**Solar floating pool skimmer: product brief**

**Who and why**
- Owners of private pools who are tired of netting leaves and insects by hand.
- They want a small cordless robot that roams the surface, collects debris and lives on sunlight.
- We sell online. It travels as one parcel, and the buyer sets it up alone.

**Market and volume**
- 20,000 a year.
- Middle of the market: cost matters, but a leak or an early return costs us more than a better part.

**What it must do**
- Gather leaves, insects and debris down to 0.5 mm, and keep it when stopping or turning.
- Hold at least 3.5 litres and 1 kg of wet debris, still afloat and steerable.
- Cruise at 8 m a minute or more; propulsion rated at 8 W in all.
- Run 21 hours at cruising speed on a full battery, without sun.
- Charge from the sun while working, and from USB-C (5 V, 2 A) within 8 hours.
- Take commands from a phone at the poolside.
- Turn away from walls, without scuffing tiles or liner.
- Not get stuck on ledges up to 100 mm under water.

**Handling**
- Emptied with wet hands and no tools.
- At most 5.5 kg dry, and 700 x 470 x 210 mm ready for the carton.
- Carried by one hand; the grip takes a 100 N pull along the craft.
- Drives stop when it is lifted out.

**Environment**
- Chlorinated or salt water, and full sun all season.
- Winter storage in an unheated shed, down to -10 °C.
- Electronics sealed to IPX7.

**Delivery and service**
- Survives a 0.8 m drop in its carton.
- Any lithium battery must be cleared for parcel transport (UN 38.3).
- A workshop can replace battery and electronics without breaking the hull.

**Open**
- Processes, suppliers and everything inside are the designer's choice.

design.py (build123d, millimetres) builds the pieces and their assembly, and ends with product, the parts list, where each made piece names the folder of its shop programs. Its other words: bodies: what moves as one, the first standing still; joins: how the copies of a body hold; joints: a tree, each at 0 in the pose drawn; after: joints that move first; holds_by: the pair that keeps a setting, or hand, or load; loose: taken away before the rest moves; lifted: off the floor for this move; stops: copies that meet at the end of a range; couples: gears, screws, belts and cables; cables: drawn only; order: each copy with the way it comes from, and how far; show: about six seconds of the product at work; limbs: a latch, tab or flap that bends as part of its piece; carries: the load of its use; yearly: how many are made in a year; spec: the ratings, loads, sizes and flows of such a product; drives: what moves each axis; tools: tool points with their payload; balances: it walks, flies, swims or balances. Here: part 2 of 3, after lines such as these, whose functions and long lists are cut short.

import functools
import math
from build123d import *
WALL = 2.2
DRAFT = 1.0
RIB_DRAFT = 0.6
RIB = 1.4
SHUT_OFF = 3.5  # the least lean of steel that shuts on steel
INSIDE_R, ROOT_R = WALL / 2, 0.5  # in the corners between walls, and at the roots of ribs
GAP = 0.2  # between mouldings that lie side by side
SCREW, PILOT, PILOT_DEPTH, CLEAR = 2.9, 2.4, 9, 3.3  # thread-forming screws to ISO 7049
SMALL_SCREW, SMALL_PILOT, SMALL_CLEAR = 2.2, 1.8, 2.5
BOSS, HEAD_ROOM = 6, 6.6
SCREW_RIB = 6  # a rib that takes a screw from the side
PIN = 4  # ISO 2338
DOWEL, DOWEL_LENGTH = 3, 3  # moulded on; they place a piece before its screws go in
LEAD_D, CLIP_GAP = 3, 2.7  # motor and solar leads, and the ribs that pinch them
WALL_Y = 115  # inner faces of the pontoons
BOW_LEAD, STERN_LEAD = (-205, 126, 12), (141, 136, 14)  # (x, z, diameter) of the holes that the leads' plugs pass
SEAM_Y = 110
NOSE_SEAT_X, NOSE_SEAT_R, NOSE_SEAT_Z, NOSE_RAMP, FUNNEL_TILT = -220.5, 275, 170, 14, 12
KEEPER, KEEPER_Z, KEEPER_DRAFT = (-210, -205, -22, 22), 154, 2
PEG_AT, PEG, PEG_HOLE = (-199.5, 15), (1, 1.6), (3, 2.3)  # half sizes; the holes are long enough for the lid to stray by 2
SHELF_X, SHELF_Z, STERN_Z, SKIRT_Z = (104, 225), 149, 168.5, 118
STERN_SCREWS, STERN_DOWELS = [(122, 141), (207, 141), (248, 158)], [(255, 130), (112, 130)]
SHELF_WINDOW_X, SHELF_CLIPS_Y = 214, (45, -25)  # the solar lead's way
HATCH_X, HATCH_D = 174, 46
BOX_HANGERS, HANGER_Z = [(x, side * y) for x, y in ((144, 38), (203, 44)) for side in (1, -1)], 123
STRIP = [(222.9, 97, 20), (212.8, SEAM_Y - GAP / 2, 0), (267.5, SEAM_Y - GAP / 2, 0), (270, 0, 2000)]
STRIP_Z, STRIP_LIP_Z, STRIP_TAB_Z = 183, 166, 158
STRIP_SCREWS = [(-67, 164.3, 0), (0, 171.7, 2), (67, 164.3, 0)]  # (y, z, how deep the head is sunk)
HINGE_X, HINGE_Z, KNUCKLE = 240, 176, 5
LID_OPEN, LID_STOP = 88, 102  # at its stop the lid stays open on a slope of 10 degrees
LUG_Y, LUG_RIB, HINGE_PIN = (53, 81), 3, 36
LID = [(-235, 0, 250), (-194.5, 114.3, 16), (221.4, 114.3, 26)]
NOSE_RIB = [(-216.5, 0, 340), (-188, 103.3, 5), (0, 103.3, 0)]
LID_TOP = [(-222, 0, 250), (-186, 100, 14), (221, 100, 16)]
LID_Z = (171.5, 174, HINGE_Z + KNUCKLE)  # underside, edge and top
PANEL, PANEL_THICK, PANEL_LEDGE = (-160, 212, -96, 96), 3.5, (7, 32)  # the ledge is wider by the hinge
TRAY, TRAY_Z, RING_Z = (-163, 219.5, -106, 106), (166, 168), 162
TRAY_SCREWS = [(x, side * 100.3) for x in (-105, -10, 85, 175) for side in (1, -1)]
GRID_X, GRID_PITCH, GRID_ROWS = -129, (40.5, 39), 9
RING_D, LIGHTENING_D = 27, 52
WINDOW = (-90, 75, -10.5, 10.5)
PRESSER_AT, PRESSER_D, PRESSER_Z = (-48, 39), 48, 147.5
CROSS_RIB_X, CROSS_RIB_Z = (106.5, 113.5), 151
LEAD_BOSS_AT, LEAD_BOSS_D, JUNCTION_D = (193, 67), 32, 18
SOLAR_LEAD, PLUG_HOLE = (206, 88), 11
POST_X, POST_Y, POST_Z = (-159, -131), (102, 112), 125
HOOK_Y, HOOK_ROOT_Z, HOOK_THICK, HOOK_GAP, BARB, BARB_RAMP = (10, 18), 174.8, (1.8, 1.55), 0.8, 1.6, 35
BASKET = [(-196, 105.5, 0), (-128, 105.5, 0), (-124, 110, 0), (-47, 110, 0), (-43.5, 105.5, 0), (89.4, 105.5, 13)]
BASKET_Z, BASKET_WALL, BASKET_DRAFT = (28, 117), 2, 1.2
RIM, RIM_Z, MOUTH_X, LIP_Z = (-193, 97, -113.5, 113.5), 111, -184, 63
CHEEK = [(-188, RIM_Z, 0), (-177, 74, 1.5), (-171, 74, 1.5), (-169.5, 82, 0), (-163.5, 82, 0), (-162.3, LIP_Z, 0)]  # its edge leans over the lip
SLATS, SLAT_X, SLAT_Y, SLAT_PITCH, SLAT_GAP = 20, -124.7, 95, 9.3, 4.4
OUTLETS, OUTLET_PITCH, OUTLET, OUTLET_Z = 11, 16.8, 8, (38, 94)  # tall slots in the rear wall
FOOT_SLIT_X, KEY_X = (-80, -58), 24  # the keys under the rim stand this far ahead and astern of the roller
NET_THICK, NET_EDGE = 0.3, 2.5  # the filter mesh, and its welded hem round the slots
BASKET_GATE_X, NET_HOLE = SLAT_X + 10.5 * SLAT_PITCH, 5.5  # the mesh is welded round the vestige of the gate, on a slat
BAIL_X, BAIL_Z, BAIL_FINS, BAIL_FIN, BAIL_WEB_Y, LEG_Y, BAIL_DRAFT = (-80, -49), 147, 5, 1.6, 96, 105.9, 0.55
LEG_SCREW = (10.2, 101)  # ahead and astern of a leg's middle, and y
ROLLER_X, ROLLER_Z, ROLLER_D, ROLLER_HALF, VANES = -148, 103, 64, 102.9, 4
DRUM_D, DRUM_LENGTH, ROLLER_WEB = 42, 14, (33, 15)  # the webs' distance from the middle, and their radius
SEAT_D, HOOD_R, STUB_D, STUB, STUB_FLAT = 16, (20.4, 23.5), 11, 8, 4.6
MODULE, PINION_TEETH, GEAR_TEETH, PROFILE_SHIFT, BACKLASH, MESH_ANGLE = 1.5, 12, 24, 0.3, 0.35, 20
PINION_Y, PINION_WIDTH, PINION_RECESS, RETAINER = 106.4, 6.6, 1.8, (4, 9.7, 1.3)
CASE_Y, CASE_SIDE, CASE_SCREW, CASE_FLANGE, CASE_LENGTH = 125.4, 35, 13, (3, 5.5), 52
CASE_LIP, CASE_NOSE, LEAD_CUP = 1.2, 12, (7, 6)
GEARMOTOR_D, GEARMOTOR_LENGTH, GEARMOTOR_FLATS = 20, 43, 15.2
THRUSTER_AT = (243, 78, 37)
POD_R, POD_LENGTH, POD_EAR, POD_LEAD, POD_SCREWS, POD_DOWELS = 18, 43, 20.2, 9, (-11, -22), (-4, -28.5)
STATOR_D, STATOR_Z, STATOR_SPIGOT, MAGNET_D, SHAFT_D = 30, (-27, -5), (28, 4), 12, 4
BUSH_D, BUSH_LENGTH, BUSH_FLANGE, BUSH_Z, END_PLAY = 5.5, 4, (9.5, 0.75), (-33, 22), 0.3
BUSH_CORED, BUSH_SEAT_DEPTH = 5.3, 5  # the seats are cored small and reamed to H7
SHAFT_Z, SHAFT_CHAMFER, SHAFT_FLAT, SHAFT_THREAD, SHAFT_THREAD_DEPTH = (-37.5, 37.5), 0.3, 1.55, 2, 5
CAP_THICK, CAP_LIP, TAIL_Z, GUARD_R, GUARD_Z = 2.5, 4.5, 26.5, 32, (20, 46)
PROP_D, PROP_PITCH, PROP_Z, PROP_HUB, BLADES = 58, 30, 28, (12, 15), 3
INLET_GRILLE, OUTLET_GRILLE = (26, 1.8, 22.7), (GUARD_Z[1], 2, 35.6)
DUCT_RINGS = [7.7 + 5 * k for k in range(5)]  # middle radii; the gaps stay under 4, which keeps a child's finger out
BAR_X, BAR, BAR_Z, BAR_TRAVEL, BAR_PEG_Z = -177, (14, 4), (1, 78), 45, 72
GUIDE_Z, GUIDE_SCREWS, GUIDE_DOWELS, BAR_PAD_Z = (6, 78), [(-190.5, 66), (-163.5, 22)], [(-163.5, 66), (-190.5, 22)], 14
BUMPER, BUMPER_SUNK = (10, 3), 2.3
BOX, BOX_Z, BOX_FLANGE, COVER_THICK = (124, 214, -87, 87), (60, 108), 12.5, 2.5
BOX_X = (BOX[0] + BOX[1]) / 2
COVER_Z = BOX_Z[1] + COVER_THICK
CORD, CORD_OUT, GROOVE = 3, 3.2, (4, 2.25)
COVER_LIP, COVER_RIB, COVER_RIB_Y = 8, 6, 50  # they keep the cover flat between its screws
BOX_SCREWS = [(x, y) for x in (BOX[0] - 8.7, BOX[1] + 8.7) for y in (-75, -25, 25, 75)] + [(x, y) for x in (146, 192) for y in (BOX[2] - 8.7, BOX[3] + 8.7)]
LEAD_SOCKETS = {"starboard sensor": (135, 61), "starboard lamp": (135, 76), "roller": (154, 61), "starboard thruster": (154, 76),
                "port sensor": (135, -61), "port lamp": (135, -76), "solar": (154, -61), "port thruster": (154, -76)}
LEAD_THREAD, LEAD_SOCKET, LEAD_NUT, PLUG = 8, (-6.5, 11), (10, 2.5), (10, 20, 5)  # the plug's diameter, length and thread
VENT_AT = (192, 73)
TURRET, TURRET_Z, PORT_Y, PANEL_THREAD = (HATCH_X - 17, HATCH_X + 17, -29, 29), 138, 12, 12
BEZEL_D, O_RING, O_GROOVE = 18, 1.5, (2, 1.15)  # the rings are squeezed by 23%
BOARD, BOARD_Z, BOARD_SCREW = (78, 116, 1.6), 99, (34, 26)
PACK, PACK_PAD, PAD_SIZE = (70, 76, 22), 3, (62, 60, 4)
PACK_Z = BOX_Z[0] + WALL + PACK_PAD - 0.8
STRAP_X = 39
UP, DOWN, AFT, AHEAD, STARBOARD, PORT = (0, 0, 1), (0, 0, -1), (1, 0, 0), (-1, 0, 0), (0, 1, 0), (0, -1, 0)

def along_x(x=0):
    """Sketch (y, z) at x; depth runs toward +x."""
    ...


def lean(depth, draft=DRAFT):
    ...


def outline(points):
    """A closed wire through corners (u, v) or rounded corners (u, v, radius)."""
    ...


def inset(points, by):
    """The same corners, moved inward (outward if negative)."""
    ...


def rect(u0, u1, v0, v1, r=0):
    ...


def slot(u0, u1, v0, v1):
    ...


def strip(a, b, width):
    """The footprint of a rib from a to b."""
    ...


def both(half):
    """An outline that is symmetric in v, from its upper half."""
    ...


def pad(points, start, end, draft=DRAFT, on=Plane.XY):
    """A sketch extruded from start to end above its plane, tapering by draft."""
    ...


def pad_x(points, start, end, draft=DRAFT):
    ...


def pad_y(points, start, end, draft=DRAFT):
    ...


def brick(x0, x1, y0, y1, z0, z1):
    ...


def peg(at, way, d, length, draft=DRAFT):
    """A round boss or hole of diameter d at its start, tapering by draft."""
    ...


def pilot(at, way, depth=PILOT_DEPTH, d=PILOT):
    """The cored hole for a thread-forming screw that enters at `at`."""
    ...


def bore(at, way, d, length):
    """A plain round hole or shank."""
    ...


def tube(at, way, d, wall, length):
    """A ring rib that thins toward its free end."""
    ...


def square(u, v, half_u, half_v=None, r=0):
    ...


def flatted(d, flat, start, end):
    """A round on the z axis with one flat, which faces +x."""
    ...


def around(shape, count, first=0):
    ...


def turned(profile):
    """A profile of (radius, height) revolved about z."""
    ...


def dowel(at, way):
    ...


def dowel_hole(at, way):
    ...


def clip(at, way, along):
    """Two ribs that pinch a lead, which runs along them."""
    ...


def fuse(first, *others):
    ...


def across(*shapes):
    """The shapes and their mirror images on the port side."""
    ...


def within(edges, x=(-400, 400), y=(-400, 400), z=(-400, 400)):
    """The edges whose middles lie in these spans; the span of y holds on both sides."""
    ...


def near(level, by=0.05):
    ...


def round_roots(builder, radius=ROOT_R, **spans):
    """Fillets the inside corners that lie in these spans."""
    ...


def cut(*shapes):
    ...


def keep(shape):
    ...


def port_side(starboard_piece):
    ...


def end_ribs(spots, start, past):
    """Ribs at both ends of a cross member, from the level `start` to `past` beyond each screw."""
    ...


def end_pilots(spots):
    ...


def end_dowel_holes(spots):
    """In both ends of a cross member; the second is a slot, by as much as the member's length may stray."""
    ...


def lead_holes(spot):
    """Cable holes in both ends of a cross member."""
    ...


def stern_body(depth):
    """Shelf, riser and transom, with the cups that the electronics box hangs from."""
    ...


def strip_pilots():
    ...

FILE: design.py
def make_stern_frame():
    riser = SHELF_X[1]
    with BuildPart() as frame:
        add(stern_body(0))
        cut(stern_body(WALL))
        round_roots(frame, INSIDE_R)
        add(end_ribs(STERN_SCREWS[:2], SHELF_Z - 1, -4) + end_ribs(STERN_SCREWS[2:], STERN_Z - 1, -4))
        for y, z, sunk in STRIP_SCREWS:
            add(pad(rect(riser + (sunk + 0.35 if sunk else 1.2), riser + sunk + 11, y - SCREW_RIB / 2, y + SCREW_RIB / 2), STERN_Z - 1, z + (3.5 if sunk else -3.5), RIB_DRAFT))
        add([rib for y in SHELF_CLIPS_Y for rib in clip((SHELF_WINDOW_X, y, SHELF_Z - WALL), DOWN, STARBOARD)])
        # the hatch over the power button and the charging socket, and two cable windows
        cut(bore((HATCH_X, 0, SHELF_Z - 4), UP, HATCH_D, 6), *(bore((HATCH_X + a * 16, b * 17, SHELF_Z - 4), UP, 13, 6) for a in (1, -1) for b in (1, -1)))
        cut(*across(pad(square(SHELF_WINDOW_X, SOLAR_LEAD[1], PLUG_HOLE / 2, r=1), SHELF_Z - 4, SHELF_Z + 1, 0)))
        cut(*(bore((x, y, HANGER_Z - 1), UP, CLEAR, 5) for x, y in BOX_HANGERS))
        cut(*end_pilots(STERN_SCREWS), *end_dowel_holes(STERN_DOWELS), *lead_holes(STERN_LEAD), *strip_pilots())
    return frame.part


def lug_stop_x():
    """The rear edge of the strip's notches, which the lid's lugs lean on."""
    past = math.radians(LID_STOP - 90)
    return HINGE_X + KNUCKLE / math.cos(past) + (STRIP_Z - HINGE_Z) * math.tan(past)


def strip_body(depth):
    section = both([(150, SEAM_Y + 10), (167.9, SEAM_Y + 10), (STRIP_Z, 84, 8)])
    side_view = [(200, 150), (200, STRIP_Z + 0.5), (252, STRIP_Z + 0.5, 10), (280, 172), (280, 150)]
    notch = inset(rect(200, lug_stop_x(), LUG_Y[0], LUG_Y[1]), -depth)
    cheeks = [(x, y + math.copysign(0.8 * depth, y - sum(LUG_Y) / 2), r) for x, y, r in notch]
    with BuildPart() as body:
        add(pad(inset(both(STRIP), depth), STRIP_LIP_Z - depth / 4, 186, 0.9))
        keep(pad_x([(y, z, *r) for z, y, *r in inset(section, depth)], 190, 290, 0))
        keep(pad_y(inset(side_view, depth), -130, 130, 0))
        cut(*across(pad(inset(cheeks, -lean(3)), STRIP_Z + 3, STERN_Z + 1.8 - depth)))
    return body.part


def strip_screw_holes():
    face = STRIP[0][0]
    return [*(bore((face - 1, y, z), AFT, CLEAR, WALL + sunk + 1.3) for y, z, sunk in STRIP_SCREWS), *(bore((face - 1, y, z), AFT, 5.9, sunk + 1) for y, z, sunk in STRIP_SCREWS if sunk)]


def make_hinge_strip():
    face = STRIP[0][0]
    with BuildPart() as hinge_strip:
        add(strip_body(0))
        cut(strip_body(WALL))
        round_roots(hinge_strip, x=(face, lug_stop_x() + 1), y=(LUG_Y[0] - 1, LUG_Y[1] + 1), z=(STERN_Z, STRIP_Z))  # in the notches, clear of the lugs
        round_roots(hinge_strip, INSIDE_R)
        cut(brick(face + WALL + 0.05, 290, -130, 130, 150, STERN_Z))
        add(across(pad(rect(face, face + WALL, LUG_Y[0] - 2, LUG_Y[1]), STRIP_LIP_Z + 0.1, STRIP_TAB_Z, RIB_DRAFT)))
        add([pad(rect(face + 1, face + WALL + sunk + 0.2, y - 5, y + 5), STRIP_Z - 1, STERN_Z + 0.1, RIB_DRAFT) for y, _, sunk in STRIP_SCREWS if sunk])
        add(across(*(pad(square(HINGE_X, y, 4.5, 1.4), STRIP_Z - 1.5, HINGE_Z - 4.5, RIB_DRAFT) for y in (LUG_Y[0] - 2.6, LUG_Y[1] + 2.6))))  # pads round the pins
        cut(*strip_screw_holes())
        cut(*across(*hinge_pin_holes()))  # they show on the strip's ends
    return hinge_strip.part


def hinge_pin_holes():
    """The starboard pin is pushed in from outside; its knurl bites in the outer cheek."""
    return [bore((HINGE_X, LUG_Y[0] - 4.5, HINGE_Z), STARBOARD, PIN - 0.08, HINGE_PIN + 1), peg((HINGE_X, LUG_Y[1] + 4.2, HINGE_Z), STARBOARD, PIN + 0.3, 40, -RIB_DRAFT)]


# ---------------------------------------------------------------- anti-stranding bars
def bar_y():
    return WALL_Y - GAP / 2 - BAR[1], WALL_Y - GAP / 2


def make_bar():
    """About its own middle line; the peg points to -y."""
    width, thick = BAR
    with BuildPart() as bar:
        half = [(BAR_Z[0], width / 2, 5), (BAR_Z[1], width / 2, 2)]
        for side in (1, -1):
            add(pad_y([(x, z, r) for z, x, r in both(half)], 0, side * thick / 2, 0))
        add(bore((0, -thick / 2, BAR_PEG_Z), PORT, 4, 2.4))
        cut(pad_y(slot(-4, 4, BAR_Z[0] + 1.6, BAR_Z[0] + 4.4), -thick, thick, 0))  # for a finger nail
    return bar.part


def guide_holes():
    return [*(pilot((x, WALL_Y, z), PORT) for x, z in GUIDE_SCREWS), *(dowel_hole((x, WALL_Y, z), PORT) for x, z in GUIDE_DOWELS)]


def make_starboard_guide():
    (inner, _), half = bar_y(), BAR[0] / 2 + GAP
    web = inner - GAP / 2
    with BuildPart() as guide:
        add(pad_y(rect(BAR_X - half - WALL, BAR_X + half + WALL, *GUIDE_Z, 2), WALL_Y, web - WALL))
        add(peg((BAR_X, web - 1, BAR_PAD_Z), PORT, 14, 3.6))
        for spots, length in ((GUIDE_SCREWS, 8.8), (GUIDE_DOWELS, 5.5)):
            for x, z in spots:
                add([peg((x, WALL_Y, z), PORT, BOSS + 0.3, length), pad_y(rect(x, BAR_X, z - 1, z + 1), WALL_Y, web - 1)])
        cut(pad_y(rect(BAR_X - half, BAR_X + half, GUIDE_Z[0] - 1, GUIDE_Z[1] + 1), web, WALL_Y + 1, -DRAFT))
        cut(bore((BAR_X, inner - BUMPER_SUNK, BAR_PAD_Z), STARBOARD, BUMPER[0] + 0.4, 4))
        cut(pad_y(slot(BAR_X - 2.2, BAR_X + 2.2, BAR_PEG_Z - BAR_TRAVEL - 2, BAR_PEG_Z + 2), web + 1, web - 4, 0))
        cut(*guide_holes())
    return guide.part


def make_port_guide():
    return port_side(make_starboard_guide())


# ---------------------------------------------------------------- lid
def lid_body(depth):
    low, edge, top = LID_Z
    rows = ((low - depth / 4, both(LID), depth), (edge - 0.75 * depth, both(LID), depth + 0.05), (top - depth, both(LID_TOP), 0.9 * depth))
    with BuildPart() as body:
        add(Solid.make_loft([Plane.XY.offset(z) * outline(inset(plan, by)) for z, plan, by in rows], ruled=True))
        cut(pad(inset(rect(*PANEL, 6), -ROOT_R - depth), top - PANEL_THICK - 0.9 * depth, top + 1, -DRAFT))
    return body.part


def lug_ribs():
    """The inner faces of the starboard lug's four ribs."""
    first, last = LUG_Y[0] + 0.5, LUG_Y[1] - 0.5 - LUG_RIB
    return [first + k * (last - first) / 3 for k in range(4)]


def lid_lug():
    """A ribbed arm from the lid's rear edge to the starboard hinge pin."""
    y0, y1, root = LUG_Y[0] + 0.5, LUG_Y[1] - 0.5, LID[2][0] - 2
    top = HINGE_Z + KNUCKLE
    with BuildPart() as lug:
        add(pad_y([(root, top), (root, top - 2 * KNUCKLE + 0.5), (root + 8, top - 2 * KNUCKLE), (HINGE_X + KNUCKLE, top - 2 * KNUCKLE, KNUCKLE - 0.01), (HINGE_X + KNUCKLE, top, KNUCKLE - 0.01)], y0 - 1, y1 + 1, 0))
        keep(pad(rect(root - 5, HINGE_X + 10, y0, y1), top - 2 * KNUCKLE, top, RIB_DRAFT))
        gaps = [(y + LUG_RIB, following) for y, following in zip(lug_ribs(), lug_ribs()[1:])]
        cut(*(pad(rect(root + 2.1, HINGE_X + 10, *gap), top - WALL, 168, -RIB_DRAFT) for gap in gaps))
        round_roots(lug)
        cut(*(pad(rect(HINGE_X, HINGE_X + 10, *gap), top - WALL, 168, -RIB_DRAFT) for gap in gaps))
        cut(*(brick(HINGE_X, HINGE_X + 10, *gap, top - WALL, top + 1) for gap in gaps))
    return lug.part


def hinge_hole():
    return bore((HINGE_X, LUG_Y[0], HINGE_Z), STARBOARD, PIN + 0.25, LUG_Y[1] - LUG_Y[0])


def lid_post():
    """Holds the basket down, and its gear in mesh, by the studs over the starboard roller seat."""
    plan, middle, half = rect(*POST_X, *POST_Y, 1), sum(POST_X) / 2, (POST_X[1] - POST_X[0]) / 2
    with BuildPart() as post:
        add(pad(plan, 180, POST_Z, RIB_DRAFT) & lid_body(WALL / 2).fuse(brick(-200, -100, 90, 113, 120, LID_Z[0])))
        cut(*(pad(rect(middle + a * 0.9, middle + a * (half - 2.4), POST_Y[0] + 2.4, POST_Y[1] - 2.4, 2 * ROOT_R), 173, POST_Z - 1, -RIB_DRAFT) for a in (1, -1)))
        cut(bore((ROLLER_X, 95, ROLLER_Z), STARBOARD, 2 * HOOD_R[1] + 7.6, 25))
    return post.part


def hook_barb():
    """(x, z) of the root and the tip of a hook's ramp, which passes 0.15 under the keeper's edge."""
    slope = math.tan(math.radians(BARB_RAMP))
    return [(KEEPER[0] + u, KEEPER_Z - 0.15 + u * slope) for u in (HOOK_GAP, -BARB)]


def lid_hook():
    """Springs under the keeper's front wall as the lid shuts, also on a lid that is 1.3 short or long; the ramps of the pair let go at about 20 N."""
    ((face, catch), (tip, low)), (root, end), top = hook_barb(), HOOK_THICK, LID_Z[2]
    rake = lean(top - catch, SHUT_OFF)
    side_view = [(face + rake, top), (face, catch), (tip, low), (tip, low - 0.5), (face + 0.4, low - 5.3), (face + end - lean(catch - low + 5.3, SHUT_OFF), low - 5.3), (face + rake + root, top)]
    return pad_y(side_view, 0, 30, 0) & pad(rect(-220, -200, *HOOK_Y), top, 140, RIB_DRAFT)


def hook_window():
    """The mould's blade reaches a barb through the lid's top"""
    (face, catch), (tip, low) = hook_barb()
    top = LID_Z[2] + 1
    side_view = [(face + lean(top - catch, SHUT_OFF), top), (face, catch), (tip, low), (tip - lean(top - low, SHUT_OFF), top)]
    return pad_y(side_view, 0, 30, 0) & pad(rect(-220, -200, *HOOK_Y), low - 1, top, -SHUT_OFF)


def make_lid_frame():
    wall_x, top, ceiling, (narrow, wide) = TRAY[0] - 3.5, LID_Z[2] - 1, LID_Z[2] - WALL, PANEL_LEDGE
    nose = lambda by, draft: pad(inset(both(NOSE_RIB), by), top, NOSE_SEAT_Z, draft)
    with BuildPart() as ribs:
        add(nose(0, RIB_DRAFT).cut(nose(RIB, -RIB_DRAFT)) & brick(-230, wall_x - 8, -97, 97, 160, 190))
        add(across(*(pad(rect(-215, wall_x + 1, y - RIB / 2, y + RIB / 2), top, NOSE_SEAT_Z + 1.5, RIB_DRAFT) & nose(0.5, 0) for y in (36, 64, 96))))
        add(pad(rect(wall_x, wall_x + 2, -POST_Y[0], POST_Y[0]), top, RING_Z + 2, RIB_DRAFT))
        add(pad(square(wall_x - 4, 0, 4.5), top, RING_Z - 2, RIB_DRAFT).cut(pad(square(wall_x - 4, 0, 2.6, r=2 * ROOT_R), top, RING_Z - 3, -RIB_DRAFT)))
        add(brick(-225, wall_x + 3, -110, 110, ceiling, top))
        round_roots(ribs, z=near(ceiling))
        add(across(pad(rect(POST_X[1] - 1, 196, 107.5, 109.5), top, RING_Z, RIB_DRAFT)))
        add([peg((x, y, top), DOWN, 5, top - TRAY_Z[1], RIB_DRAFT) for x, y in TRAY_SCREWS])
        add(across(pad(square(*PEG_AT, *PEG), top, 166)))
        # the lugs' ribs run on under the panel
        starts = (PANEL[1] - wide + 4, PANEL[1] - 8, PANEL[1] - 8, PANEL[1] - wide + 4)
        add(across(*(pad(rect(x, LID[2][0] - 1, y + 0.1, y + LUG_RIB - 0.1), top, TRAY_Z[1] + 0.4, RIB_DRAFT) for x, y in zip(starts, lug_ribs()))))
        keep(lid_body(WALL / 2).fuse(brick(-230, 230, -112, 112, 120, LID_Z[0])))
    with BuildPart() as frame:
        add(lid_body(0))
        cut(lid_body(WALL))
        round_roots(frame, INSIDE_R, z=near(ceiling, 0.5))
        round_roots(frame, z=near(LID_Z[2] - PANEL_THICK))
        cut(pad(inset(rect(PANEL[0], PANEL[1] + narrow - wide, *PANEL[2:], 10), narrow), 170, 190, 0), bore((*LEAD_BOSS_AT, 170), UP, JUNCTION_D + 1, 10))
        add(ribs.part)
        add(across(lid_post(), lid_lug(), lid_hook() & lid_body(WALL / 2).fuse(brick(-230, 230, -112, 112, 120, LID_Z[0]))))
        round_roots(frame, x=(POST_X[0] - 1, POST_X[1] + 1), y=(100, 113), z=(172, ceiling))
        round_roots(frame, x=(0, 100), y=(107, 110))
        round_roots(frame, x=(PANEL[1] - wide, LID[2][0] - 2), y=LUG_Y, z=(172, top))
        cut(*(pilot((x, y, TRAY_Z[1]), UP, 8.6, SMALL_PILOT) for x, y in TRAY_SCREWS))
        cut(*across(hinge_hole(), hook_window()))
    return frame.part


def grid(rings):
    """The diamond grid under the lid: the places of the ring ribs, or of the large holes between them."""
    along, wide = GRID_PITCH
    spots = [(GRID_X + row * along, column * wide) for row in range(GRID_ROWS) for column in range(-2, 3) if (row + column) % 2 != rings]
    taken = [(PRESSER_AT[0], PRESSER_AT[1]), (PRESSER_AT[0], -PRESSER_AT[1]), (GRID_X + (GRID_ROWS - 1) * along, 2 * wide)]
    return [(x, y) for x, y in spots if (y or not WINDOW[0] - 10 < x < WINDOW[1] + 10) and (x, y) not in taken]


def tray_field():
    """The part of the tray that its grid fills."""
    return rect(TRAY[0] + 2, TRAY[1] - 6, -95, 95, 8)


def rib_field():
    """The room for the grid's ribs: within the frame, and clear of the window and the bosses."""
    clear = [pad(inset(slot(*WINDOW), -5), 150, 170, 0), *across(bore((*PRESSER_AT, 150), UP, PRESSER_D - 2, 20)), bore((*LEAD_BOSS_AT, 150), UP, LEAD_BOSS_D - 2, 20)]
    return pad(inset(tray_field(), -0.7), 150, 170, 0).cut(*clear)


def tray_walls():
    """The rings, ribs and bosses that stand on the tray."""
    (low, top), (along, _), (*_, y0, y1), field = TRAY_Z, GRID_PITCH, TRAY, tray_field()
    with BuildPart() as walls:
        add([pad(square(GRID_X + row * along, 0, RIB / 2, 100), top, RING_Z + 0.3, RIB_DRAFT) for row in (0, 2, 4, 8)])
        keep(rib_field())
        add([tube((x, y, low), DOWN, RING_D, RIB, low - RING_Z) for x, y in grid(True)])
        add(pad(inset(field, -RIB), low, RING_Z - 0.2, RIB_DRAFT).cut(pad(field, low, RING_Z - 1, -RIB_DRAFT)))
        add(across(*(pad(rect(GRID_X + row * along - RIB / 2, GRID_X + row * along + RIB / 2, field[2][1] + 0.7, y1 - 0.1), low, RING_Z + 0.3, RIB_DRAFT) for row in (2, 4, 8))))
        # two ribbed bosses that keep the basket's handle down
        for side in (1, -1):
            x, y = PRESSER_AT[0], side * PRESSER_AT[1]
            add(tube((x, y, low), DOWN, PRESSER_D, 1.7, low - PRESSER_Z))
            add([pad(square(x, y + off, 21.6, 0.75), low, PRESSER_Z + 0.2, RIB_DRAFT) for off in (-8, 8)])
        # the double rib over the shelf's front edge
        add(pad(rect(*CROSS_RIB_X, y0, y1), top - 0.2, CROSS_RIB_Z, RIB_DRAFT))
        cut(*(pad(rect(CROSS_RIB_X[0] + 1.8, CROSS_RIB_X[1] - 1.8, y - 33.5, y + 33.5), low, CROSS_RIB_Z - 1, -RIB_DRAFT) for y in (-70, 0, 70)))
        add(peg((*LEAD_BOSS_AT, low), DOWN, LEAD_BOSS_D, low - CROSS_RIB_Z))
    return walls.part


def make_lid_tray():
    (low, top), (along, wide) = TRAY_Z, GRID_PITCH
    x0, x1, y0, y1 = TRAY
    plan = both([(x0, POST_Y[0] - 0.6, 1), (POST_X[1] + 1, POST_Y[0] - 0.6, 0), (POST_X[1] + 1, y1, 0), (x1, y1, 22)])
    rings, walls = grid(True), tray_walls()
    with BuildPart() as diagonals:
        for x, y in rings:
            ends = [(x + along, y + side * wide) for side in (1, -1)] + [(x - along, y + side * wide) for side in (1, -1) if (x - along, y + side * wide) not in rings]
            add([pad(strip((x, y), end, 1.2), low + 0.1, low - 2.5, 0) for end in ends])
        cut(*(bore((x, y, 150), UP, RING_D - 1.4, 20) for x, y in rings), brick(CROSS_RIB_X[0] + 1, CROSS_RIB_X[1] - 1, y0, y1, 150, 170))
        keep(rib_field())
    with BuildPart() as tray:
        add(pad(inset(rect(*TRAY), -2), low, top, 0))
        cut(*(bore((x, y, low), UP, RING_D - 2 * RIB, 5) for x, y in rings))
        add(walls)
        round_roots(tray, z=near(low))
        keep(pad(plan, 140, 170, 0))
        cut(*(bore((x, y, low - 1), UP, LIGHTENING_D, 5) & pad(inset(tray_field(), 1.5), 150, 170, 0) for x, y in grid(False) if math.dist((x, y), LEAD_BOSS_AT) > 42))
        add(walls)  # they run on across the large holes
        add(diagonals.part)
        cut(lead_boss_room(0))
        round_roots(tray, INSIDE_R, x=near(LEAD_BOSS_AT[0], LEAD_BOSS_D), z=near(CROSS_RIB_Z + 2))
        add(across(*(pad(square(x, WINDOW[3] + 1.6, 4, 1), low, low - 3, 0) for x in (-68, -28, 17, 55))))
        cut(pad(slot(*WINDOW), 160, 170, 0), bore((*SOLAR_LEAD, 155), UP, PLUG_HOLE, 20), *(bore((x, y, 160), UP, SMALL_CLEAR, 10) for x, y in TRAY_SCREWS))
    return tray.part


def lead_boss_room(grow):
    """The hollow of the tray's boss, under the solar panel's junction box."""
    return peg((*LEAD_BOSS_AT, TRAY_Z[1] + 1), DOWN, LEAD_BOSS_D - 4 + 2 * grow, TRAY_Z[1] - 1 - CROSS_RIB_Z + grow)


def window_body(depth):
    under_panel = LID_Z[2] - PANEL_THICK - 0.1
    return fuse(pad(inset(slot(*WINDOW), depth - 2.2), TRAY_Z[1] - depth / 4, under_panel - depth), pad(inset(slot(*WINDOW), depth), TRAY_Z[1] + 1, LID_Z[2] - depth))


def make_window():
    """Its shoulder lies under the panel and its foot on the tray."""
    with BuildPart() as window:
        add(window_body(0))
        cut(window_body(1.6))
    return window.part


def make_solar_panel():
    with BuildPart() as panel:
        add(pad(rect(*PANEL, 6), LID_Z[2] - PANEL_THICK, LID_Z[2], 0))
        add(bore((*LEAD_BOSS_AT, LID_Z[2] - PANEL_THICK), DOWN, JUNCTION_D, 8))  # junction box
        cut(pad(inset(slot(*WINDOW), -0.1), 170, 190, 0))
    return panel.part


# ---------------------------------------------------------------- basket and roller
def basket_plan(depth):
    """The basket's upright walls, or the room this far inside them."""
    top = BASKET_Z[1] + 20
    return pad(inset(both(BASKET), depth - lean(20, BASKET_DRAFT)), top, BASKET_Z[0] - 2, BASKET_DRAFT)


def basket_bottom(depth):
    """The corners of the basket's side view from the lip round to the top of the rear wall."""
    low, top = BASKET_Z
    return [(CHEEK[-1][0] + 0.4 + depth, low + depth, 33 - depth), (87 - depth, low + depth, 30 - depth), (89.3 - depth, top + 19, 0)]


def roller_axis(d, start, end):
    return bore((ROLLER_X, start, ROLLER_Z), STARBOARD, d, end - start)


def basket_outlets():
    middle = (OUTLETS - 1) / 2
    return [pad_x(slot(y - OUTLET / 2, y + OUTLET / 2, *OUTLET_Z), 91, 74, RIB_DRAFT) for y in ((k - middle) * OUTLET_PITCH for k in range(OUTLETS))]


def foot_slits():
    low = BASKET_Z[0]
    return across(pad(rect(*FOOT_SLIT_X, LEG_Y - 0.4, LEG_Y + 4), low - 0.5, low + BASKET_WALL + 0.5))


def basket_keys():
    """Wedges under the rim that drop between the side plates' ledges with 0.15 of play, and so place the gear over the pinion."""
    top, out = BASKET_Z[1] - BASKET_WALL / 2, KEY_X - 0.15
    side_view = [(out + 0.05, top), (out, RIM_Z - WALL), (out - 1, RIM_Z - 5), (out - 1.9, RIM_Z - 5), (out - 2.1, top)]
    gusset = pad_x([(104.6, top), (104.6, RIM_Z - 5), (110.6, RIM_Z - 5), (112.6, RIM_Z), (112.6, top)], -180, -116, 0).cut(basket_plan(BASKET_WALL / 2))
    return across(*(pad_y([(ROLLER_X + way * u, z) for u, z in side_view], 100, 114, 0) & gusset for way in (1, -1)))


def leg_spots(ahead):
    """(x, y) on the feet of the basket's handle, this far ahead of their middle."""
    return [(sum(BAIL_X) / 2 - ahead, side * LEG_SCREW[1]) for side in (1, -1)]


def leg_screws():
    return leg_spots(LEG_SCREW[0]) + leg_spots(-LEG_SCREW[0])

def make_basket():
    (low, top), wall = BASKET_Z, BASKET_WALL
    rim = rect(*RIM, 12)
    outside = pad_y([(CHEEK[0][0], top + 19), *CHEEK, *basket_bottom(0)], -120, 120, 0) & basket_plan(0)
    inside = pad_y([(-200, top + 19), (-200, LIP_Z), (CHEEK[-1][0] + 0.1 + wall, LIP_Z), *basket_bottom(wall)], -120, 120, 0) & basket_plan(wall)
    with BuildPart() as flange:
        add(pad(rim, RIM_Z, top))
        add(pad(inset(rim, 0.05), RIM_Z, top + 20) & roller_axis(2 * HOOD_R[1], -120, 120))
        for x in (-4.5, 4.5):  # studs that the lid's posts bear on
            add(across(pad(square(ROLLER_X + x, 108.5, 3.3, 3.3, 1), ROLLER_Z + HOOD_R[1] - 2, ROLLER_Z + HOOD_R[1] + 2.5).cut(pad(square(ROLLER_X + x, 108.5, 1.8, 1.8, 0.5), ROLLER_Z + HOOD_R[1], 140, 0))))
        cut(pad(inset(rim, wall), RIM_Z - 1, top - wall).cut(basket_plan(wall / 2) & brick(MOUTH_X, 100, -120, 120, 100, 150)))
        cut(roller_axis(2 * HOOD_R[0], -120, 120).cut(basket_plan(0)))
        cut(basket_plan(wall) & brick(MOUTH_X, 80, -120, 120, 100, 150))
    with BuildPart() as basket:
        add(outside & brick(-200, 100, -120, 120, 20, top - wall / 2))
        cut(inside)
        add(flange.part.cut(inside & brick(MOUTH_X + 5, 100, -120, 120, 100, 150)))
        cut(*across(*(pad(slot(x - SLAT_GAP / 2, x + SLAT_GAP / 2, 1.5, SLAT_Y), low - 1, low + wall + 1, 0) for x in (SLAT_X + k * SLAT_PITCH for k in range(SLATS)))))
        add(basket_keys())
        cut(*basket_outlets(), *foot_slits())
        cut(*(bore((x, y, low - 1), UP, CLEAR, wall + 2) for x, y in leg_screws()), *(bore((x, y, low - 1), UP, DOWEL + 0.3, wall + 2) for x, y in leg_spots(0)))
        cut(roller_axis(SEAT_D, -120, 120))
    return basket.part


def net_plan(end):
    """Half the filter mesh's outline: wide under the slats, narrower round the corner and up the rear wall."""
    front, step = SLAT_X - SLAT_GAP / 2 - NET_EDGE, SLAT_X + (SLATS - 1) * SLAT_PITCH + SLAT_GAP / 2 + NET_EDGE
    wide, narrow = SLAT_Y + NET_EDGE, (OUTLETS - 1) / 2 * OUTLET_PITCH + OUTLET / 2 + NET_EDGE
    return [(front, wide), (step, wide), (step, narrow), (end, narrow)]


def make_filter_mesh():
    under = lambda depth: pad_y([(-200, 140), (-200, BASKET_Z[0] + depth), *basket_bottom(depth)[1:]], -120, 120, 0)
    with BuildPart() as net:
        add(under(-NET_THICK))
        cut(under(0))
        keep(pad(both(net_plan(100)), 20, OUTLET_Z[1] + NET_EDGE, 0))
        cut(bore((BASKET_GATE_X, 0, BASKET_Z[0]), DOWN, NET_HOLE, 1))
    return net.part


def stirrup(foot_y, top, radius, depth=0):
    """An arch across the basket, whose legs lean inward from the floor."""
    floor = BASKET_Z[0] + BASKET_WALL
    section = inset(both([(floor - 12, foot_y + lean(12, RIB_DRAFT), 0), (top, foot_y - lean(top - floor, RIB_DRAFT), radius)]), depth)
    return pad_x([(y, z, r) for z, y, r in section], -140, -30, 0)


def bail_web(depth):
    return stirrup(BAIL_WEB_Y, BAIL_Z - 9, 13, depth)


def foot_holes():
    """The screws' holes in the handle's feet, and a pocket beside each that cores the foot out."""
    floor = BASKET_Z[0] + BASKET_WALL
    pockets = [pad(square(x, math.copysign(BAIL_WEB_Y + 0.7, y), 3.7, 1.3, 0.5), floor - 0.3, floor + PILOT_DEPTH - 0.5) for x, y in leg_screws()]
    return [*pockets, *(pilot((x, y, floor), UP) for x, y in leg_screws())]


def bail_width():
    """All that lies between the handle's front and rear faces."""
    return pad(rect(*BAIL_X, -120, 120), BASKET_Z[0] + BASKET_WALL, BAIL_Z + 5, BAIL_DRAFT)


def make_basket_handle():
    """Five fins on an arched web; each foot takes two screws from below, in the ends of the outer grooves."""
    (x0, x1), floor = BAIL_X, BASKET_Z[0] + BASKET_WALL
    slim = lean(BAIL_Z - floor, BAIL_DRAFT)
    pitch = (x1 - x0 - 2 * slim - BAIL_FIN) / (BAIL_FINS - 1)
    with BuildPart() as bail:
        add(stirrup(LEG_Y, BAIL_Z, 22))
        keep(bail_width())
        for k in range(BAIL_FINS - 1):
            start, end = x0 + slim + BAIL_FIN + k * pitch, floor + (PILOT_DEPTH + 1.5 if k in (0, BAIL_FINS - 2) else 2)
            grooves = [pad(rect(start, start + pitch - BAIL_FIN, a + 0.6, b - 0.6), BAIL_Z + 1, end, BAIL_DRAFT) for a, b in ((-125, -76), (-76, 0), (0, 76), (76, 125))]
            cut(*(groove.cut(bail_web(0)) for groove in grooves))
        cut(bail_web(2))
        add([dowel((x, y, floor), DOWN) for x, y in leg_spots(0)])
        cut(*foot_holes())
    return bail.part


def make_roller():
    """About its axis, which is z: four long vanes over two drums, and four short ones between them."""
    r, rim, end, drum = ROLLER_D / 2, DRUM_D / 2, ROLLER_HALF, ROLLER_HALF - DRUM_LENGTH
    vane = lambda reach, half: pad([(0, -0.85), (reach, -0.62), (reach, 0.62), (0, 0.85)], -half, half, 0)
    web_z, web_r = ROLLER_WEB
    with BuildPart() as roller:
        add(around(vane(r + 1, end), VANES, 45) + around(vane(rim - 0.6, drum), VANES))
        keep(turned(both([(0, drum), (rim - 1, drum), (rim - 1, end - 1.5), (r, end - 2.4)])))
        add([Pos(0, 0, way * web_z) * turned(both([(0, 1), (web_r, 0.7)])) for way in (1, -1)])
        half = turned([(0, drum - 10), (3, drum - 9), (3, drum - 2.1), (rim, drum - 0.6), (rim - 0.2, end - 1), (rim - 1.9, end - 1), (rim - 2.2, drum + 1.4), (SEAT_D / 2, drum + 1), (SEAT_D / 2 - 0.2, end), (0, end)])
        add([half, half.mirror(Plane.XY)])
        for way in (1, -1):
            cut(Plane((0, 0, way * end), x_dir=(1, 0, 0), z_dir=(0, 0, way)) * roller_socket())
    return roller.part


def roller_socket():
    """The flatted socket and screw hole for an axle, from the roller's end inward."""
    boss = peg((0, 0, -STUB), DOWN, BOSS - 0.4, 6, -DRAFT)
    return fuse(stub(0.1, -STUB - 5, 0.5).cut(boss), pilot((0, 0, -STUB), DOWN, 9))


def stub(play, start, end):
    r = STUB_D / 2 + play
    return peg((0, 0, end), DOWN, 2 * r, end - start, RIB_DRAFT) & pad(rect(-r - 1, STUB_FLAT + play, -r - 1, r + 1), end, start, RIB_DRAFT)


def gear_wheel(teeth, shift, start, end):
    """An involute spur gear about z, 20 degrees, with a tooth on +x."""
    pitch_r = MODULE * teeth / 2
    base, tip, root = pitch_r * math.cos(math.radians(20)), pitch_r + (1 + shift) * MODULE, pitch_r - (1.25 - shift) * MODULE
    involute = lambda r: math.tan(a := math.acos(min(base / r, 1))) - a
    half = lambda r: ((math.pi + 4 * shift * math.tan(math.radians(20))) * MODULE - BACKLASH) / (4 * pitch_r) + involute(pitch_r) - involute(r)
    radii = [max(base, root + 0.2) + (tip - max(base, root + 0.2)) * k / 4 for k in range(5)]
    edges = []
    for k in range(teeth):
        at = lambda r, side, k=k: Vector(r, 0, start).rotate(Axis.Z, math.degrees(2 * math.pi * k / teeth + side * half(r)))
        edges += [Edge.make_line(at(root, -1), at(radii[0], -1)), Edge.make_spline([at(r, -1) for r in radii]), Edge.make_line(at(tip, -1), at(tip, 1)),
                  Edge.make_spline([at(r, 1) for r in radii[::-1]]), Edge.make_line(at(radii[0], 1), at(root, 1)), Edge.make_line(at(root, 1), at(root, -1, k + 1))]
    return Solid.extrude(Face(Wire(edges)), (0, 0, end - start))


def axle_body(depth):
    """The hollow of an axle, in which its screw sits."""
    return fuse(peg((0, 0, -STUB + WALL - depth), UP, HEAD_ROOM - 0.4 + 2 * depth, 20, -RIB_DRAFT), peg((0, 0, 2 - depth), UP, 11.4 + 2 * depth, 20, -RIB_DRAFT))


def roller_axle(head):
    """From the roller's end outward: a flatted stub, the journal in the basket's cheek, and the head outside it."""
    with BuildPart() as axle:
        add([stub(0, -STUB, 0), peg((0, 0, PINION_Y - ROLLER_HALF), DOWN, SEAT_D - 0.25, PINION_Y - ROLLER_HALF, RIB_DRAFT), head])
        cut(axle_body(0), bore((0, 0, -STUB), UP, CLEAR, 4))
    return axle.part


def make_roller_axle():
    return roller_axle(bore((0, 0, PINION_Y - ROLLER_HALF - 0.6), UP, SEAT_D + 3, 1.6))


def make_roller_gear():
    start = PINION_Y - ROLLER_HALF
    teeth = gear_wheel(GEAR_TEETH, -PROFILE_SHIFT, start, start + 5).rotate(Axis.Z, -MESH_ANGLE)
    return roller_axle(teeth.cut(bore((0, 0, start + 2.2), UP, MODULE * GEAR_TEETH - 9, 5)))


def make_pinion():
    """It slips on, so that its hub bears no hoop stress in chlorinated water; the shaft's flat drives it."""
    with BuildPart() as pinion:
        add(gear_wheel(PINION_TEETH, PROFILE_SHIFT, 0, PINION_WIDTH).rotate(Axis.Z, 180 / PINION_TEETH))
        cut(flatted(SHAFT_D + 0.06, 1.53, -1, PINION_WIDTH + 1))
        cut(bore((0, 0, 0), UP, RETAINER[1] + 1.3, PINION_RECESS))  # for the push-on washer
    return pinion.part


# ---------------------------------------------------------------- roller drive, about the pinion's axis
def case_corners(diagonal):
    """The screws on diagonal 1 shut the case, those on diagonal -1 also hold it to the side plate."""
    return [(a * CASE_SCREW, a * diagonal * CASE_SCREW) for a in (1, -1)]


def case_flange(grow):
    return inset(square(0, 0, CASE_SIDE / 2, r=4.5), CASE_LIP + 0.1 - grow)


def make_motor_lid():
    """Its lip centres the case, and its nose the whole drive in the side plate."""
    top, r = CASE_FLANGE[0], CASE_NOSE / 2
    with BuildPart() as lid:
        add([pad(square(0, 0, CASE_SIDE / 2, r=4.5), 0, top + 2, RIB_DRAFT), turned([(0, 0), (r, 0), (r - 0.03, -2), (r - 0.4, -2.4), (0, -2.4)])])
        add([peg((x, y, 0), DOWN, BOSS + 0.3, 6.5) for x, y in case_corners(1)])
        cut(pad(case_flange(0.1), top, top + 3, -DRAFT))
        cut(pad(square(CASE_SIDE / 2, 0, 2.5, 3), top, top + 3, -DRAFT))  # a gap in the lip for the vestige of the case's gate
        cut(bore((0, 0, -0.2), DOWN, 7.8, 5))  # seat of a 4 x 8 x 2 shaft seal
        cut(bore((0, 0, -1), UP, SHAFT_D + 0.6, 5), bore((0, 0, top - 2.1), UP, 7.1, 5))
        cut(bore((0, 0, top - O_GROOVE[1]), UP, 24.6 + 2 * O_GROOVE[0], 2).cut(bore((0, 0, 0), UP, 24.6, 5)))  # groove of a 25 x 1.5 O-ring
        cut(*(pilot((x, y, top), DOWN, 8) for x, y in case_corners(1)), *(bore((x, y, -1), UP, CLEAR, 5) for x, y in case_corners(-1)))
    return lid.part


def case_room(grow):
    return peg((0, 0, CASE_FLANGE[0] - 0.5), UP, GEARMOTOR_D + 1.6 + 2 * grow, CASE_LENGTH - CASE_FLANGE[0] - WALL + 0.5 + grow, RIB_DRAFT)


def case_lead_hole():
    """A cup round the lead; the hole in its floor hugs the jacket and keeps the resin in."""
    d, deep = LEAD_CUP
    return fuse(bore((0, 0, CASE_LENGTH - 3), UP, LEAD_D, 4), peg((0, 0, CASE_LENGTH), UP, d, deep + 1, -DRAFT))


def make_lead_seal():
    """Soft resin poured into the cup; it bonds to the lead's polyurethane jacket."""
    with BuildPart() as resin:
        add(case_lead_hole() & brick(-5, 5, -5, 5, CASE_LENGTH, CASE_LENGTH + LEAD_CUP[1]))
    return resin.part


def make_motor_case():
    (low, top), end = CASE_FLANGE, CASE_FLANGE[0] + GEARMOTOR_LENGTH
    with BuildPart() as case:
        add([pad(case_flange(0), low, top, 0), case_room(WALL) & brick(-20, 20, -20, 20, low, 70), peg((0, 0, CASE_LENGTH), UP, LEAD_CUP[0] + 3.4, LEAD_CUP[1])])
        add([pad(square(side * (CLIP_GAP / 2 + 1.1), -13.8, 1.1, 2.3), top, CASE_LENGTH - 6, RIB_DRAFT) for side in (1, -1)])  # they pinch the lead and take its pull
        cut(case_room(0))
        for side in (1, -1):  # ribs on the motor's flats and end
            add([pad(rect(side * (GEARMOTOR_FLATS / 2 - 0.05), side * 10.6, y - 0.8, y + 0.8), CASE_LENGTH - 1, end - 20, RIB_DRAFT) for y in (-3, 3)])
            add(pad(rect(-0.8, 0.8, side * 6, side * 11), CASE_LENGTH - 1, end + 0.3, RIB_DRAFT))
        cut(case_lead_hole(), *(bore((x, y, 0), UP, CLEAR, 8) for x, y in case_corners(1) + case_corners(-1)))
    return case.part


def make_gearmotor():
    face = CASE_FLANGE[0]
    with BuildPart() as motor:
        add([bore((0, 0, face - 2), UP, 7, 2), bore((0, 0, face), UP, GEARMOTOR_D, GEARMOTOR_LENGTH)])
        cut(*(brick(side * GEARMOTOR_FLATS / 2, side * 12, -12, 12, face + 18, 60) for side in (1, -1)), bore((0, 0, face - 2), UP, SHAFT_D + 0.05, 10))
    return motor.part


def make_gearmotor_shaft():
    tip = PINION_Y - CASE_Y
    with BuildPart() as shaft:
        add([flatted(SHAFT_D, 1.5, tip, tip + PINION_WIDTH), bore((0, 0, tip + PINION_WIDTH), UP, SHAFT_D, CASE_FLANGE[0] + 7.9 - tip - PINION_WIDTH)])
    return shaft.part


# ---------------------------------------------------------------- thrusters, about their shafts with z astern
def pod_body(depth):
    r, nose = POD_R - depth, -POD_LENGTH + depth
    return turned([(0, depth / 4), (r, depth / 4), (r - 0.9, nose, 14 - depth), (0, nose)])


def strut_room(grow):
    reach = WALL_Y - THRUSTER_AT[1]
    room = pad(inset(rect(POD_R + 0.2, reach - SCREW_RIB, -3.2, 3.2), -grow), 0.5, -30 - grow, RIB_DRAFT)
    return room.fillet(INSIDE_R + grow, within(room.edges(), z=(-400, 0)))


def pod_side_holes():
    reach = WALL_Y - THRUSTER_AT[1]
    return [*(pilot((reach, 0, z), AHEAD, 8) for z in POD_SCREWS), *(dowel_hole((reach, 0, z), AHEAD) for z in POD_DOWELS)]


def pod_lead_hole():
    return peg((POD_LEAD, 0, STATOR_Z[0] - 5), DOWN, LEAD_D + 1, 14, RIB_DRAFT)


def make_pod(reamed=True):
    """The motor's housing; its strut points to +x. A cone centres the stator's front edge on four ribs."""
    reach, front = WALL_Y - THRUSTER_AT[1], STATOR_Z[0]
    cone = peg((0, 0, front - 20), UP, STATOR_D + 0.1 - 2 * lean(20, 3), 60, -3)
    with BuildPart() as pod:
        add([pod_body(0), pad(rect(10, reach, -5.4, 5.4, 1), 0, -32.2, RIB_DRAFT)])
        add([peg((0, side * POD_EAR, 0), DOWN, 5, 10) for side in (1, -1)])
        cut(pod_body(WALL) & cone, strut_room(0))
        add(peg((0, 0, -POD_LENGTH + 1), UP, BUSH_D + 4.4, POD_LENGTH - 1 + BUSH_Z[0]))
        add([rib & pod_body(WALL / 2) for rib in around(pad(rect(4, POD_R, -0.75, 0.75), -POD_LENGTH, front - 7, RIB_DRAFT).fuse(pad(rect(11, POD_R, -0.8, 0.8), -POD_LENGTH, front, RIB_DRAFT)), 4, 45)])
        cut(bore((0, 0, BUSH_Z[0]), DOWN, BUSH_CORED, BUSH_SEAT_DEPTH + 2.5))
        if reamed:
            cut(bore((0, 0, BUSH_Z[0]), DOWN, BUSH_D, BUSH_SEAT_DEPTH))
        cut(*(pilot((0, side * POD_EAR, 0), DOWN, 8.3, SMALL_PILOT) for side in (1, -1)), *pod_side_holes())
        cut(pod_lead_hole())
    return pod.part


def cap_ears():
    return slot(-3, 3, -POD_EAR - 3, POD_EAR + 3)


def tail_room(grow):
    """The hollow of a cap's tail cone, up to the seat of the rear bush."""
    r = STATOR_SPIGOT[0] / 2 + 0.05 + grow
    return turned([(0, -CAP_LIP - 1), (r + 0.06, -CAP_LIP - 1), (r, 0), (r - 0.1, 7), (PROP_HUB[0] / 2 + grow, BUSH_Z[1] + grow), (0, BUSH_Z[1] + grow)])


def vane_edge():
    """(radius, z) of both ends of the swept leading edge of a cap's vanes, off which leaves slide."""
    return (POD_R - 1, CAP_THICK), (GUARD_R + 0.1, GUARD_Z[0] + 1.2)


def make_pod_cap(reamed=True):
    """A tail cone that leads the water to the whole propeller; it centres the stator and carries the rear bush and, on four vanes, the duct."""
    (mouth, end), lip = GUARD_Z, POD_R - WALL - 0.2
    (root, root_z), (tip, tip_z) = vane_edge()
    vane = pad_y([(root, root_z), (tip, tip_z), (tip + 1, tip_z), (tip + 1, TAIL_Z), (7, TAIL_Z - 5)], -2, 2, 0)
    with BuildPart() as cap:
        add(turned([(0, -CAP_LIP), (lip - 0.4, -CAP_LIP), (lip - 0.09, 0.4 - CAP_LIP), (lip, 0), (POD_R, 0), (POD_R - 0.1, 4.5, 10), (PROP_HUB[0] / 2, TAIL_Z), (0, TAIL_Z)]))
        add(pad(cap_ears(), 0, CAP_THICK, 0))
        add(around(pad(rect(5, GUARD_R + 2, -1.2, 1.2), 0, TAIL_Z + 1, RIB_DRAFT) & vane, 4, 45))
        add(turned([(GUARD_R, tip_z), (GUARD_R + 0.7, mouth), (GUARD_R + WALL - 0.5, mouth), (GUARD_R + WALL + 0.3, tip_z), (GUARD_R + WALL - 0.15, end), (GUARD_R + 0.45, end)]))
        # bosses for the grilles' screws, on two vanes and outside the duct
        add(around(peg((INLET_GRILLE[2], 0, INLET_GRILLE[0] - 11), UP, 5.3, 11, RIB_DRAFT), 2, 45))
        add(around(peg((OUTLET_GRILLE[2], 0, mouth + 0.8), UP, 5.5, end - mouth - 0.8, RIB_DRAFT), 2, 45))
        cut(tail_room(0))
        cut(bore((0, 0, BUSH_Z[1] - 1), UP, BUSH_D if reamed else BUSH_CORED, 8), *(bore((0, side * POD_EAR, -1), UP, SMALL_CLEAR, 5) for side in (1, -1)))
        cut(*around(bore((11, 0, 5), UP, 2.5, 20), 4))  # water reaches the bushes
        for foot, _, r in (INLET_GRILLE, OUTLET_GRILLE):
            cut(*around(pilot((r, 0, foot), DOWN, 8.3, SMALL_PILOT), 2, 45))
    return cap.part


def duct_bars(seat, reach):
    """A duct grille's rings, its eight spokes and the pads under its two screws."""
    foot, thick, r = seat
    rings = [tube((0, 0, foot), UP, 2 * ring + RIB, RIB, thick) for ring in DUCT_RINGS]
    spokes = around(pad(rect(DUCT_RINGS[0], reach, -RIB / 2, RIB / 2), foot, foot + thick, RIB_DRAFT), 8)
    return [*rings, *spokes, *around(peg((r, 0, foot), UP, BOSS, thick, RIB_DRAFT), 2, 45)]


def duct_grille_holes(seat):
    foot, thick, r = seat
    return around(bore((r, 0, foot - 1), UP, SMALL_CLEAR, thick + 2), 2, 45)


def make_inlet_grille():
    """Between the cap's vanes and the propeller; it goes in from astern, after the cap's screws."""
    with BuildPart() as grille:
        add(duct_bars(INLET_GRILLE, DUCT_RINGS[-1]))
        cut(*duct_grille_holes(INLET_GRILLE))
    return grille.part


def make_outlet_grille():
    """On the duct's rear edge; its middle is closed behind the propeller's hub."""
    foot, thick, _ = OUTLET_GRILLE
    with BuildPart() as grille:
        add([*duct_bars(OUTLET_GRILLE, GUARD_R + 1), tube((0, 0, foot), UP, 2 * GUARD_R + 4, WALL, thick), peg((0, 0, foot), UP, 2 * DUCT_RINGS[0], thick, RIB_DRAFT)])
        cut(*duct_grille_holes(OUTLET_GRILLE))
    return grille.part


def make_stator():
    with BuildPart() as stator:
        add([bore((0, 0, STATOR_Z[0]), UP, STATOR_D, STATOR_Z[1] - STATOR_Z[0]), bore((0, 0, STATOR_Z[1]), UP, *STATOR_SPIGOT)])
        cut(bore((0, 0, STATOR_Z[0]), UP, MAGNET_D + 1, 30))
    return stator.part


def make_rotor():
    front, back = BUSH_Z[0] + BUSH_FLANGE[1] + END_PLAY, BUSH_Z[1] - BUSH_FLANGE[1] - END_PLAY
    with BuildPart() as rotor:
        add([bore((0, 0, STATOR_Z[0]), UP, MAGNET_D, STATOR_Z[1] - STATOR_Z[0]), bore((0, 0, front), UP, 7.5, back - front)])
        cut(bore((0, 0, front), UP, SHAFT_D + 0.05, back - front))
    return rotor.part


def make_bush():
    """A flanged plain bush 4 x 5.5 x 4; the flange lies on z = 0, takes the thrust and is kept in by the rotor. Pressed into 5.5 H7, its bore closes to 4.05."""
    d, thick = BUSH_FLANGE
    with BuildPart() as bush:
        add([bore((0, 0, 0), UP, d, thick), bore((0, 0, 0), DOWN, BUSH_D + 0.03, BUSH_LENGTH - thick)])
        cut(bore((0, 0, 1), DOWN, SHAFT_D + 0.08, 8))
    return bush.part


def make_shaft():
    front, back = SHAFT_Z
    with BuildPart() as shaft:
        with Locations((0, 0, front)):
            Cylinder(SHAFT_D / 2, back - front, align=(Align.CENTER, Align.CENTER, Align.MIN))
        chamfer(shaft.edges().filter_by(GeomType.CIRCLE), SHAFT_CHAMFER)
        cut(brick(SHAFT_FLAT, 3, -3, 3, PROP_Z, back + 1))
        cut(bore((0, 0, back), DOWN, SHAFT_THREAD, SHAFT_THREAD_DEPTH), bore((0, 0, back), DOWN, 1.6, SHAFT_THREAD_DEPTH + 1.5))
    return shaft.part


def blade_stock(below):
    """A twisted blade on +x, or all that lies under its middle surface."""
    middle, rows = PROP_Z + PROP_HUB[1] / 2, []
    for r in (4, 9, 15, 22, PROP_D / 2 + 1):
        slope = min(PROP_PITCH / (2 * math.pi * r), 1.15)
        half = 0.75 * math.hypot(1, slope)
        top, bottom = (0, -60) if below else (half, -half)
        rows.append(along_x(r) * outline([(-17, middle - 17 * slope + bottom), (17, middle + 17 * slope + bottom), (17, middle + 17 * slope + top), (-17, middle - 17 * slope + top)]))
    return Solid.make_loft(rows)


def blade_outline():
    return both([(4.2, 3.4, 0), (25, 15.5, 5), (PROP_D / 2 + 1.5, 0, 26)])


@functools.cache
def make_starboard_propeller():
    d, length = PROP_HUB
    low, top = PROP_Z, PROP_Z + length
    with BuildPart() as propeller:
        add(turned([(0, low), (d / 2 - 0.3, low), (d / 2, low + length / 2), (d / 2 - 0.3, top, 2), (0, top)]))
        add(around(blade_stock(False) & pad(blade_outline(), low - 5, top + 5, 0), BLADES))
        cut(peg((0, 0, low), UP, SHAFT_D + 0.25, SHAFT_Z[1] - low, RIB_DRAFT) & pad(rect(-3, SHAFT_FLAT + 0.13, -3, 3), low, SHAFT_Z[1], RIB_DRAFT))
        cut(bore((0, 0, low), UP, 2.3, length), bore((0, 0, SHAFT_Z[1] + 2.5), UP, 5.6, 5))
    return propeller.part


def make_port_propeller():
    return port_side(make_starboard_propeller())


# ---------------------------------------------------------------- electronics box
def box_plan(out):
    return inset(rect(*BOX, 6), -out)


def box_body(depth):
    """The tub, or the room this far inside its outer skin."""
    return pad(box_plan(WALL - depth), BOX_Z[1] + depth / 4, BOX_Z[0] + depth)


def make_box():
    low, top = BOX_Z[0] + WALL, BOX_Z[1]
    with BuildPart() as box:
        add([box_body(0), pad(box_plan(BOX_FLANGE), top, top - 4, 0)])
        fillet(box.faces().sort_by(Axis.Z)[0].edges(), INSIDE_R + WALL)
        cut(box_body(WALL))
        round_roots(box, INSIDE_R)
        chamfer(box.faces().sort_by(Axis.Z)[-1].inner_wires()[0].edges(), 0.4)  # leads the cover's lip in, and clears its root
        add([peg((x, y, top - 4), DOWN, BOSS + 0.3, 6) for x, y in BOX_SCREWS])
        add(across(pad(square(BOX_X, PACK[1] / 2 + 1.2, 25, 0.9), low, low + 10, RIB_DRAFT)))
        add([peg((BOX_X + side * STRAP_X, 0, low), UP, BOSS + 0.4, PACK_Z + PACK[2] - low, RIB_DRAFT) for side in (1, -1)])
        add([pad(square(BOX_X + side * (PACK[0] / 2 + 1.2), y, 0.9, 8), low, low + 10, RIB_DRAFT) for side in (1, -1) for y in (-22, 22)])
        round_roots(box, z=near(low))
        cut(pad(box_plan(CORD_OUT + GROOVE[0] / 2), top - GROOVE[1], top + 1, 0).cut(pad(box_plan(CORD_OUT - GROOVE[0] / 2), top - 3, top + 2, 0)))
        cut(*(pilot((x, y, top), DOWN, 8.5) for x, y in BOX_SCREWS), *(pilot((BOX_X + side * STRAP_X, 0, PACK_Z + PACK[2]), DOWN) for side in (1, -1)))
        cut(*(peg((BOX_X + side * STRAP_X, 0, BOX_Z[0] - 0.5), UP, 3.4, 10, RIB_DRAFT) for side in (1, -1)))  # blind
    return box.part


def make_box_gasket():
    """A 3 mm cord ring, which the cover squeezes by a quarter; like the other seals it is drawn unsqueezed"""
    path = outline(box_plan(CORD_OUT))
    with BuildPart() as gasket:
        with BuildSketch(Plane(path @ 0, z_dir=path % 0)):
            Circle(CORD / 2)
        sweep(path=path)
    return gasket.part


def turret(depth):
    return pad(inset(slot(*TURRET), depth), BOX_Z[1] - depth / 4, TURRET_Z - depth, 1.5)


def board_screws():
    return [(BOX_X + a * BOARD_SCREW[0], b * BOARD_SCREW[1]) for a in (1, -1) for b in (1, -1)]


def make_box_cover():
    low = BOX_Z[1]
    with BuildPart() as cover:
        add([pad(box_plan(BOX_FLANGE), low, COVER_Z, 0), turret(0)])
        add(pad(box_plan(-0.7), low, low - COVER_LIP, RIB_DRAFT).cut(pad(box_plan(-2.7), low, low - COVER_LIP - 1, -RIB_DRAFT)))
        add(across(pad(rect(BOX[0] + 1, BOX[1] - 1, COVER_RIB_Y - 0.9, COVER_RIB_Y + 0.9), low, low - COVER_RIB, RIB_DRAFT)))
        add([peg((x, y, COVER_Z), UP, BOSS + 0.3, HANGER_Z - COVER_Z, RIB_DRAFT) for x, y in BOX_HANGERS])
        add([peg((x, y, low), DOWN, 5, low - BOARD_Z, RIB_DRAFT) for x, y in board_screws()])
        cut(turret(COVER_THICK))
        round_roots(cover, INSIDE_R)
        cut(*(pilot((x, y, HANGER_Z), DOWN, 11.5) for x, y in BOX_HANGERS), *(pilot((x, y, BOARD_Z), UP, 9, SMALL_PILOT) for x, y in board_screws()))
        cut(*(bore((x, y, low - 1), UP, CLEAR, 5) for x, y in BOX_SCREWS), bore((*VENT_AT, low - 0.1), UP, PANEL_THREAD + 0.2, 5))
        cut(*(bore((x, y, low - 0.1), UP, LEAD_THREAD + 0.2, 5) for x, y in LEAD_SOCKETS.values()))
        cut(*across(bore((HATCH_X, PORT_Y, TURRET_Z - 4), UP, PANEL_THREAD + 0.2, 5)))
    return cover.part


def make_main_board():
    with BuildPart() as board:
        with BuildSketch():
            RectangleRounded(*BOARD[:2], 3)
            with GridLocations(2 * BOARD_SCREW[0], 2 * BOARD_SCREW[1], 2, 2):
                Circle(2.7 / 2, mode=Mode.SUBTRACT)
        extrude(amount=BOARD[2])
    return board.part


def make_battery():
    with BuildPart() as pack:
        Box(*PACK, align=(Align.CENTER, Align.CENTER, Align.MIN))
        fillet(pack.edges().filter_by(Axis.X), 8)
    return pack.part


def make_battery_pad():
    with BuildPart() as foam:
        with BuildSketch():
            RectangleRounded(*PAD_SIZE)
        extrude(amount=PACK_PAD)
    return foam.part


def make_battery_strap():
    with BuildPart() as strap:
        add(pad(square(0, 0, STRAP_X + 4, 8, 4), 0, WALL, 0))
        add(across(pad(square(0, 6.5, STRAP_X - 4, 0.8), WALL, WALL + 2, 0)))
        cut(*(bore((side * STRAP_X, 0, -1), UP, CLEAR, 5) for side in (1, -1)))
    return strap.part


def make_socket_cap():
    """Stretched over the bezel of the USB-C socket."""
    r = BEZEL_D / 2 - 0.3
    with BuildPart() as cap:
        add(turned([(r, 0), (r + 1.7, 0), (r + 1.5, 6.5, 1), (0, 6.5), (0, 5), (r, 5)]))
        add(pad(slot(-r - 8, -r - 0.3, -3.5, 3.5), 5, 6.4, 0))
    return cap.part
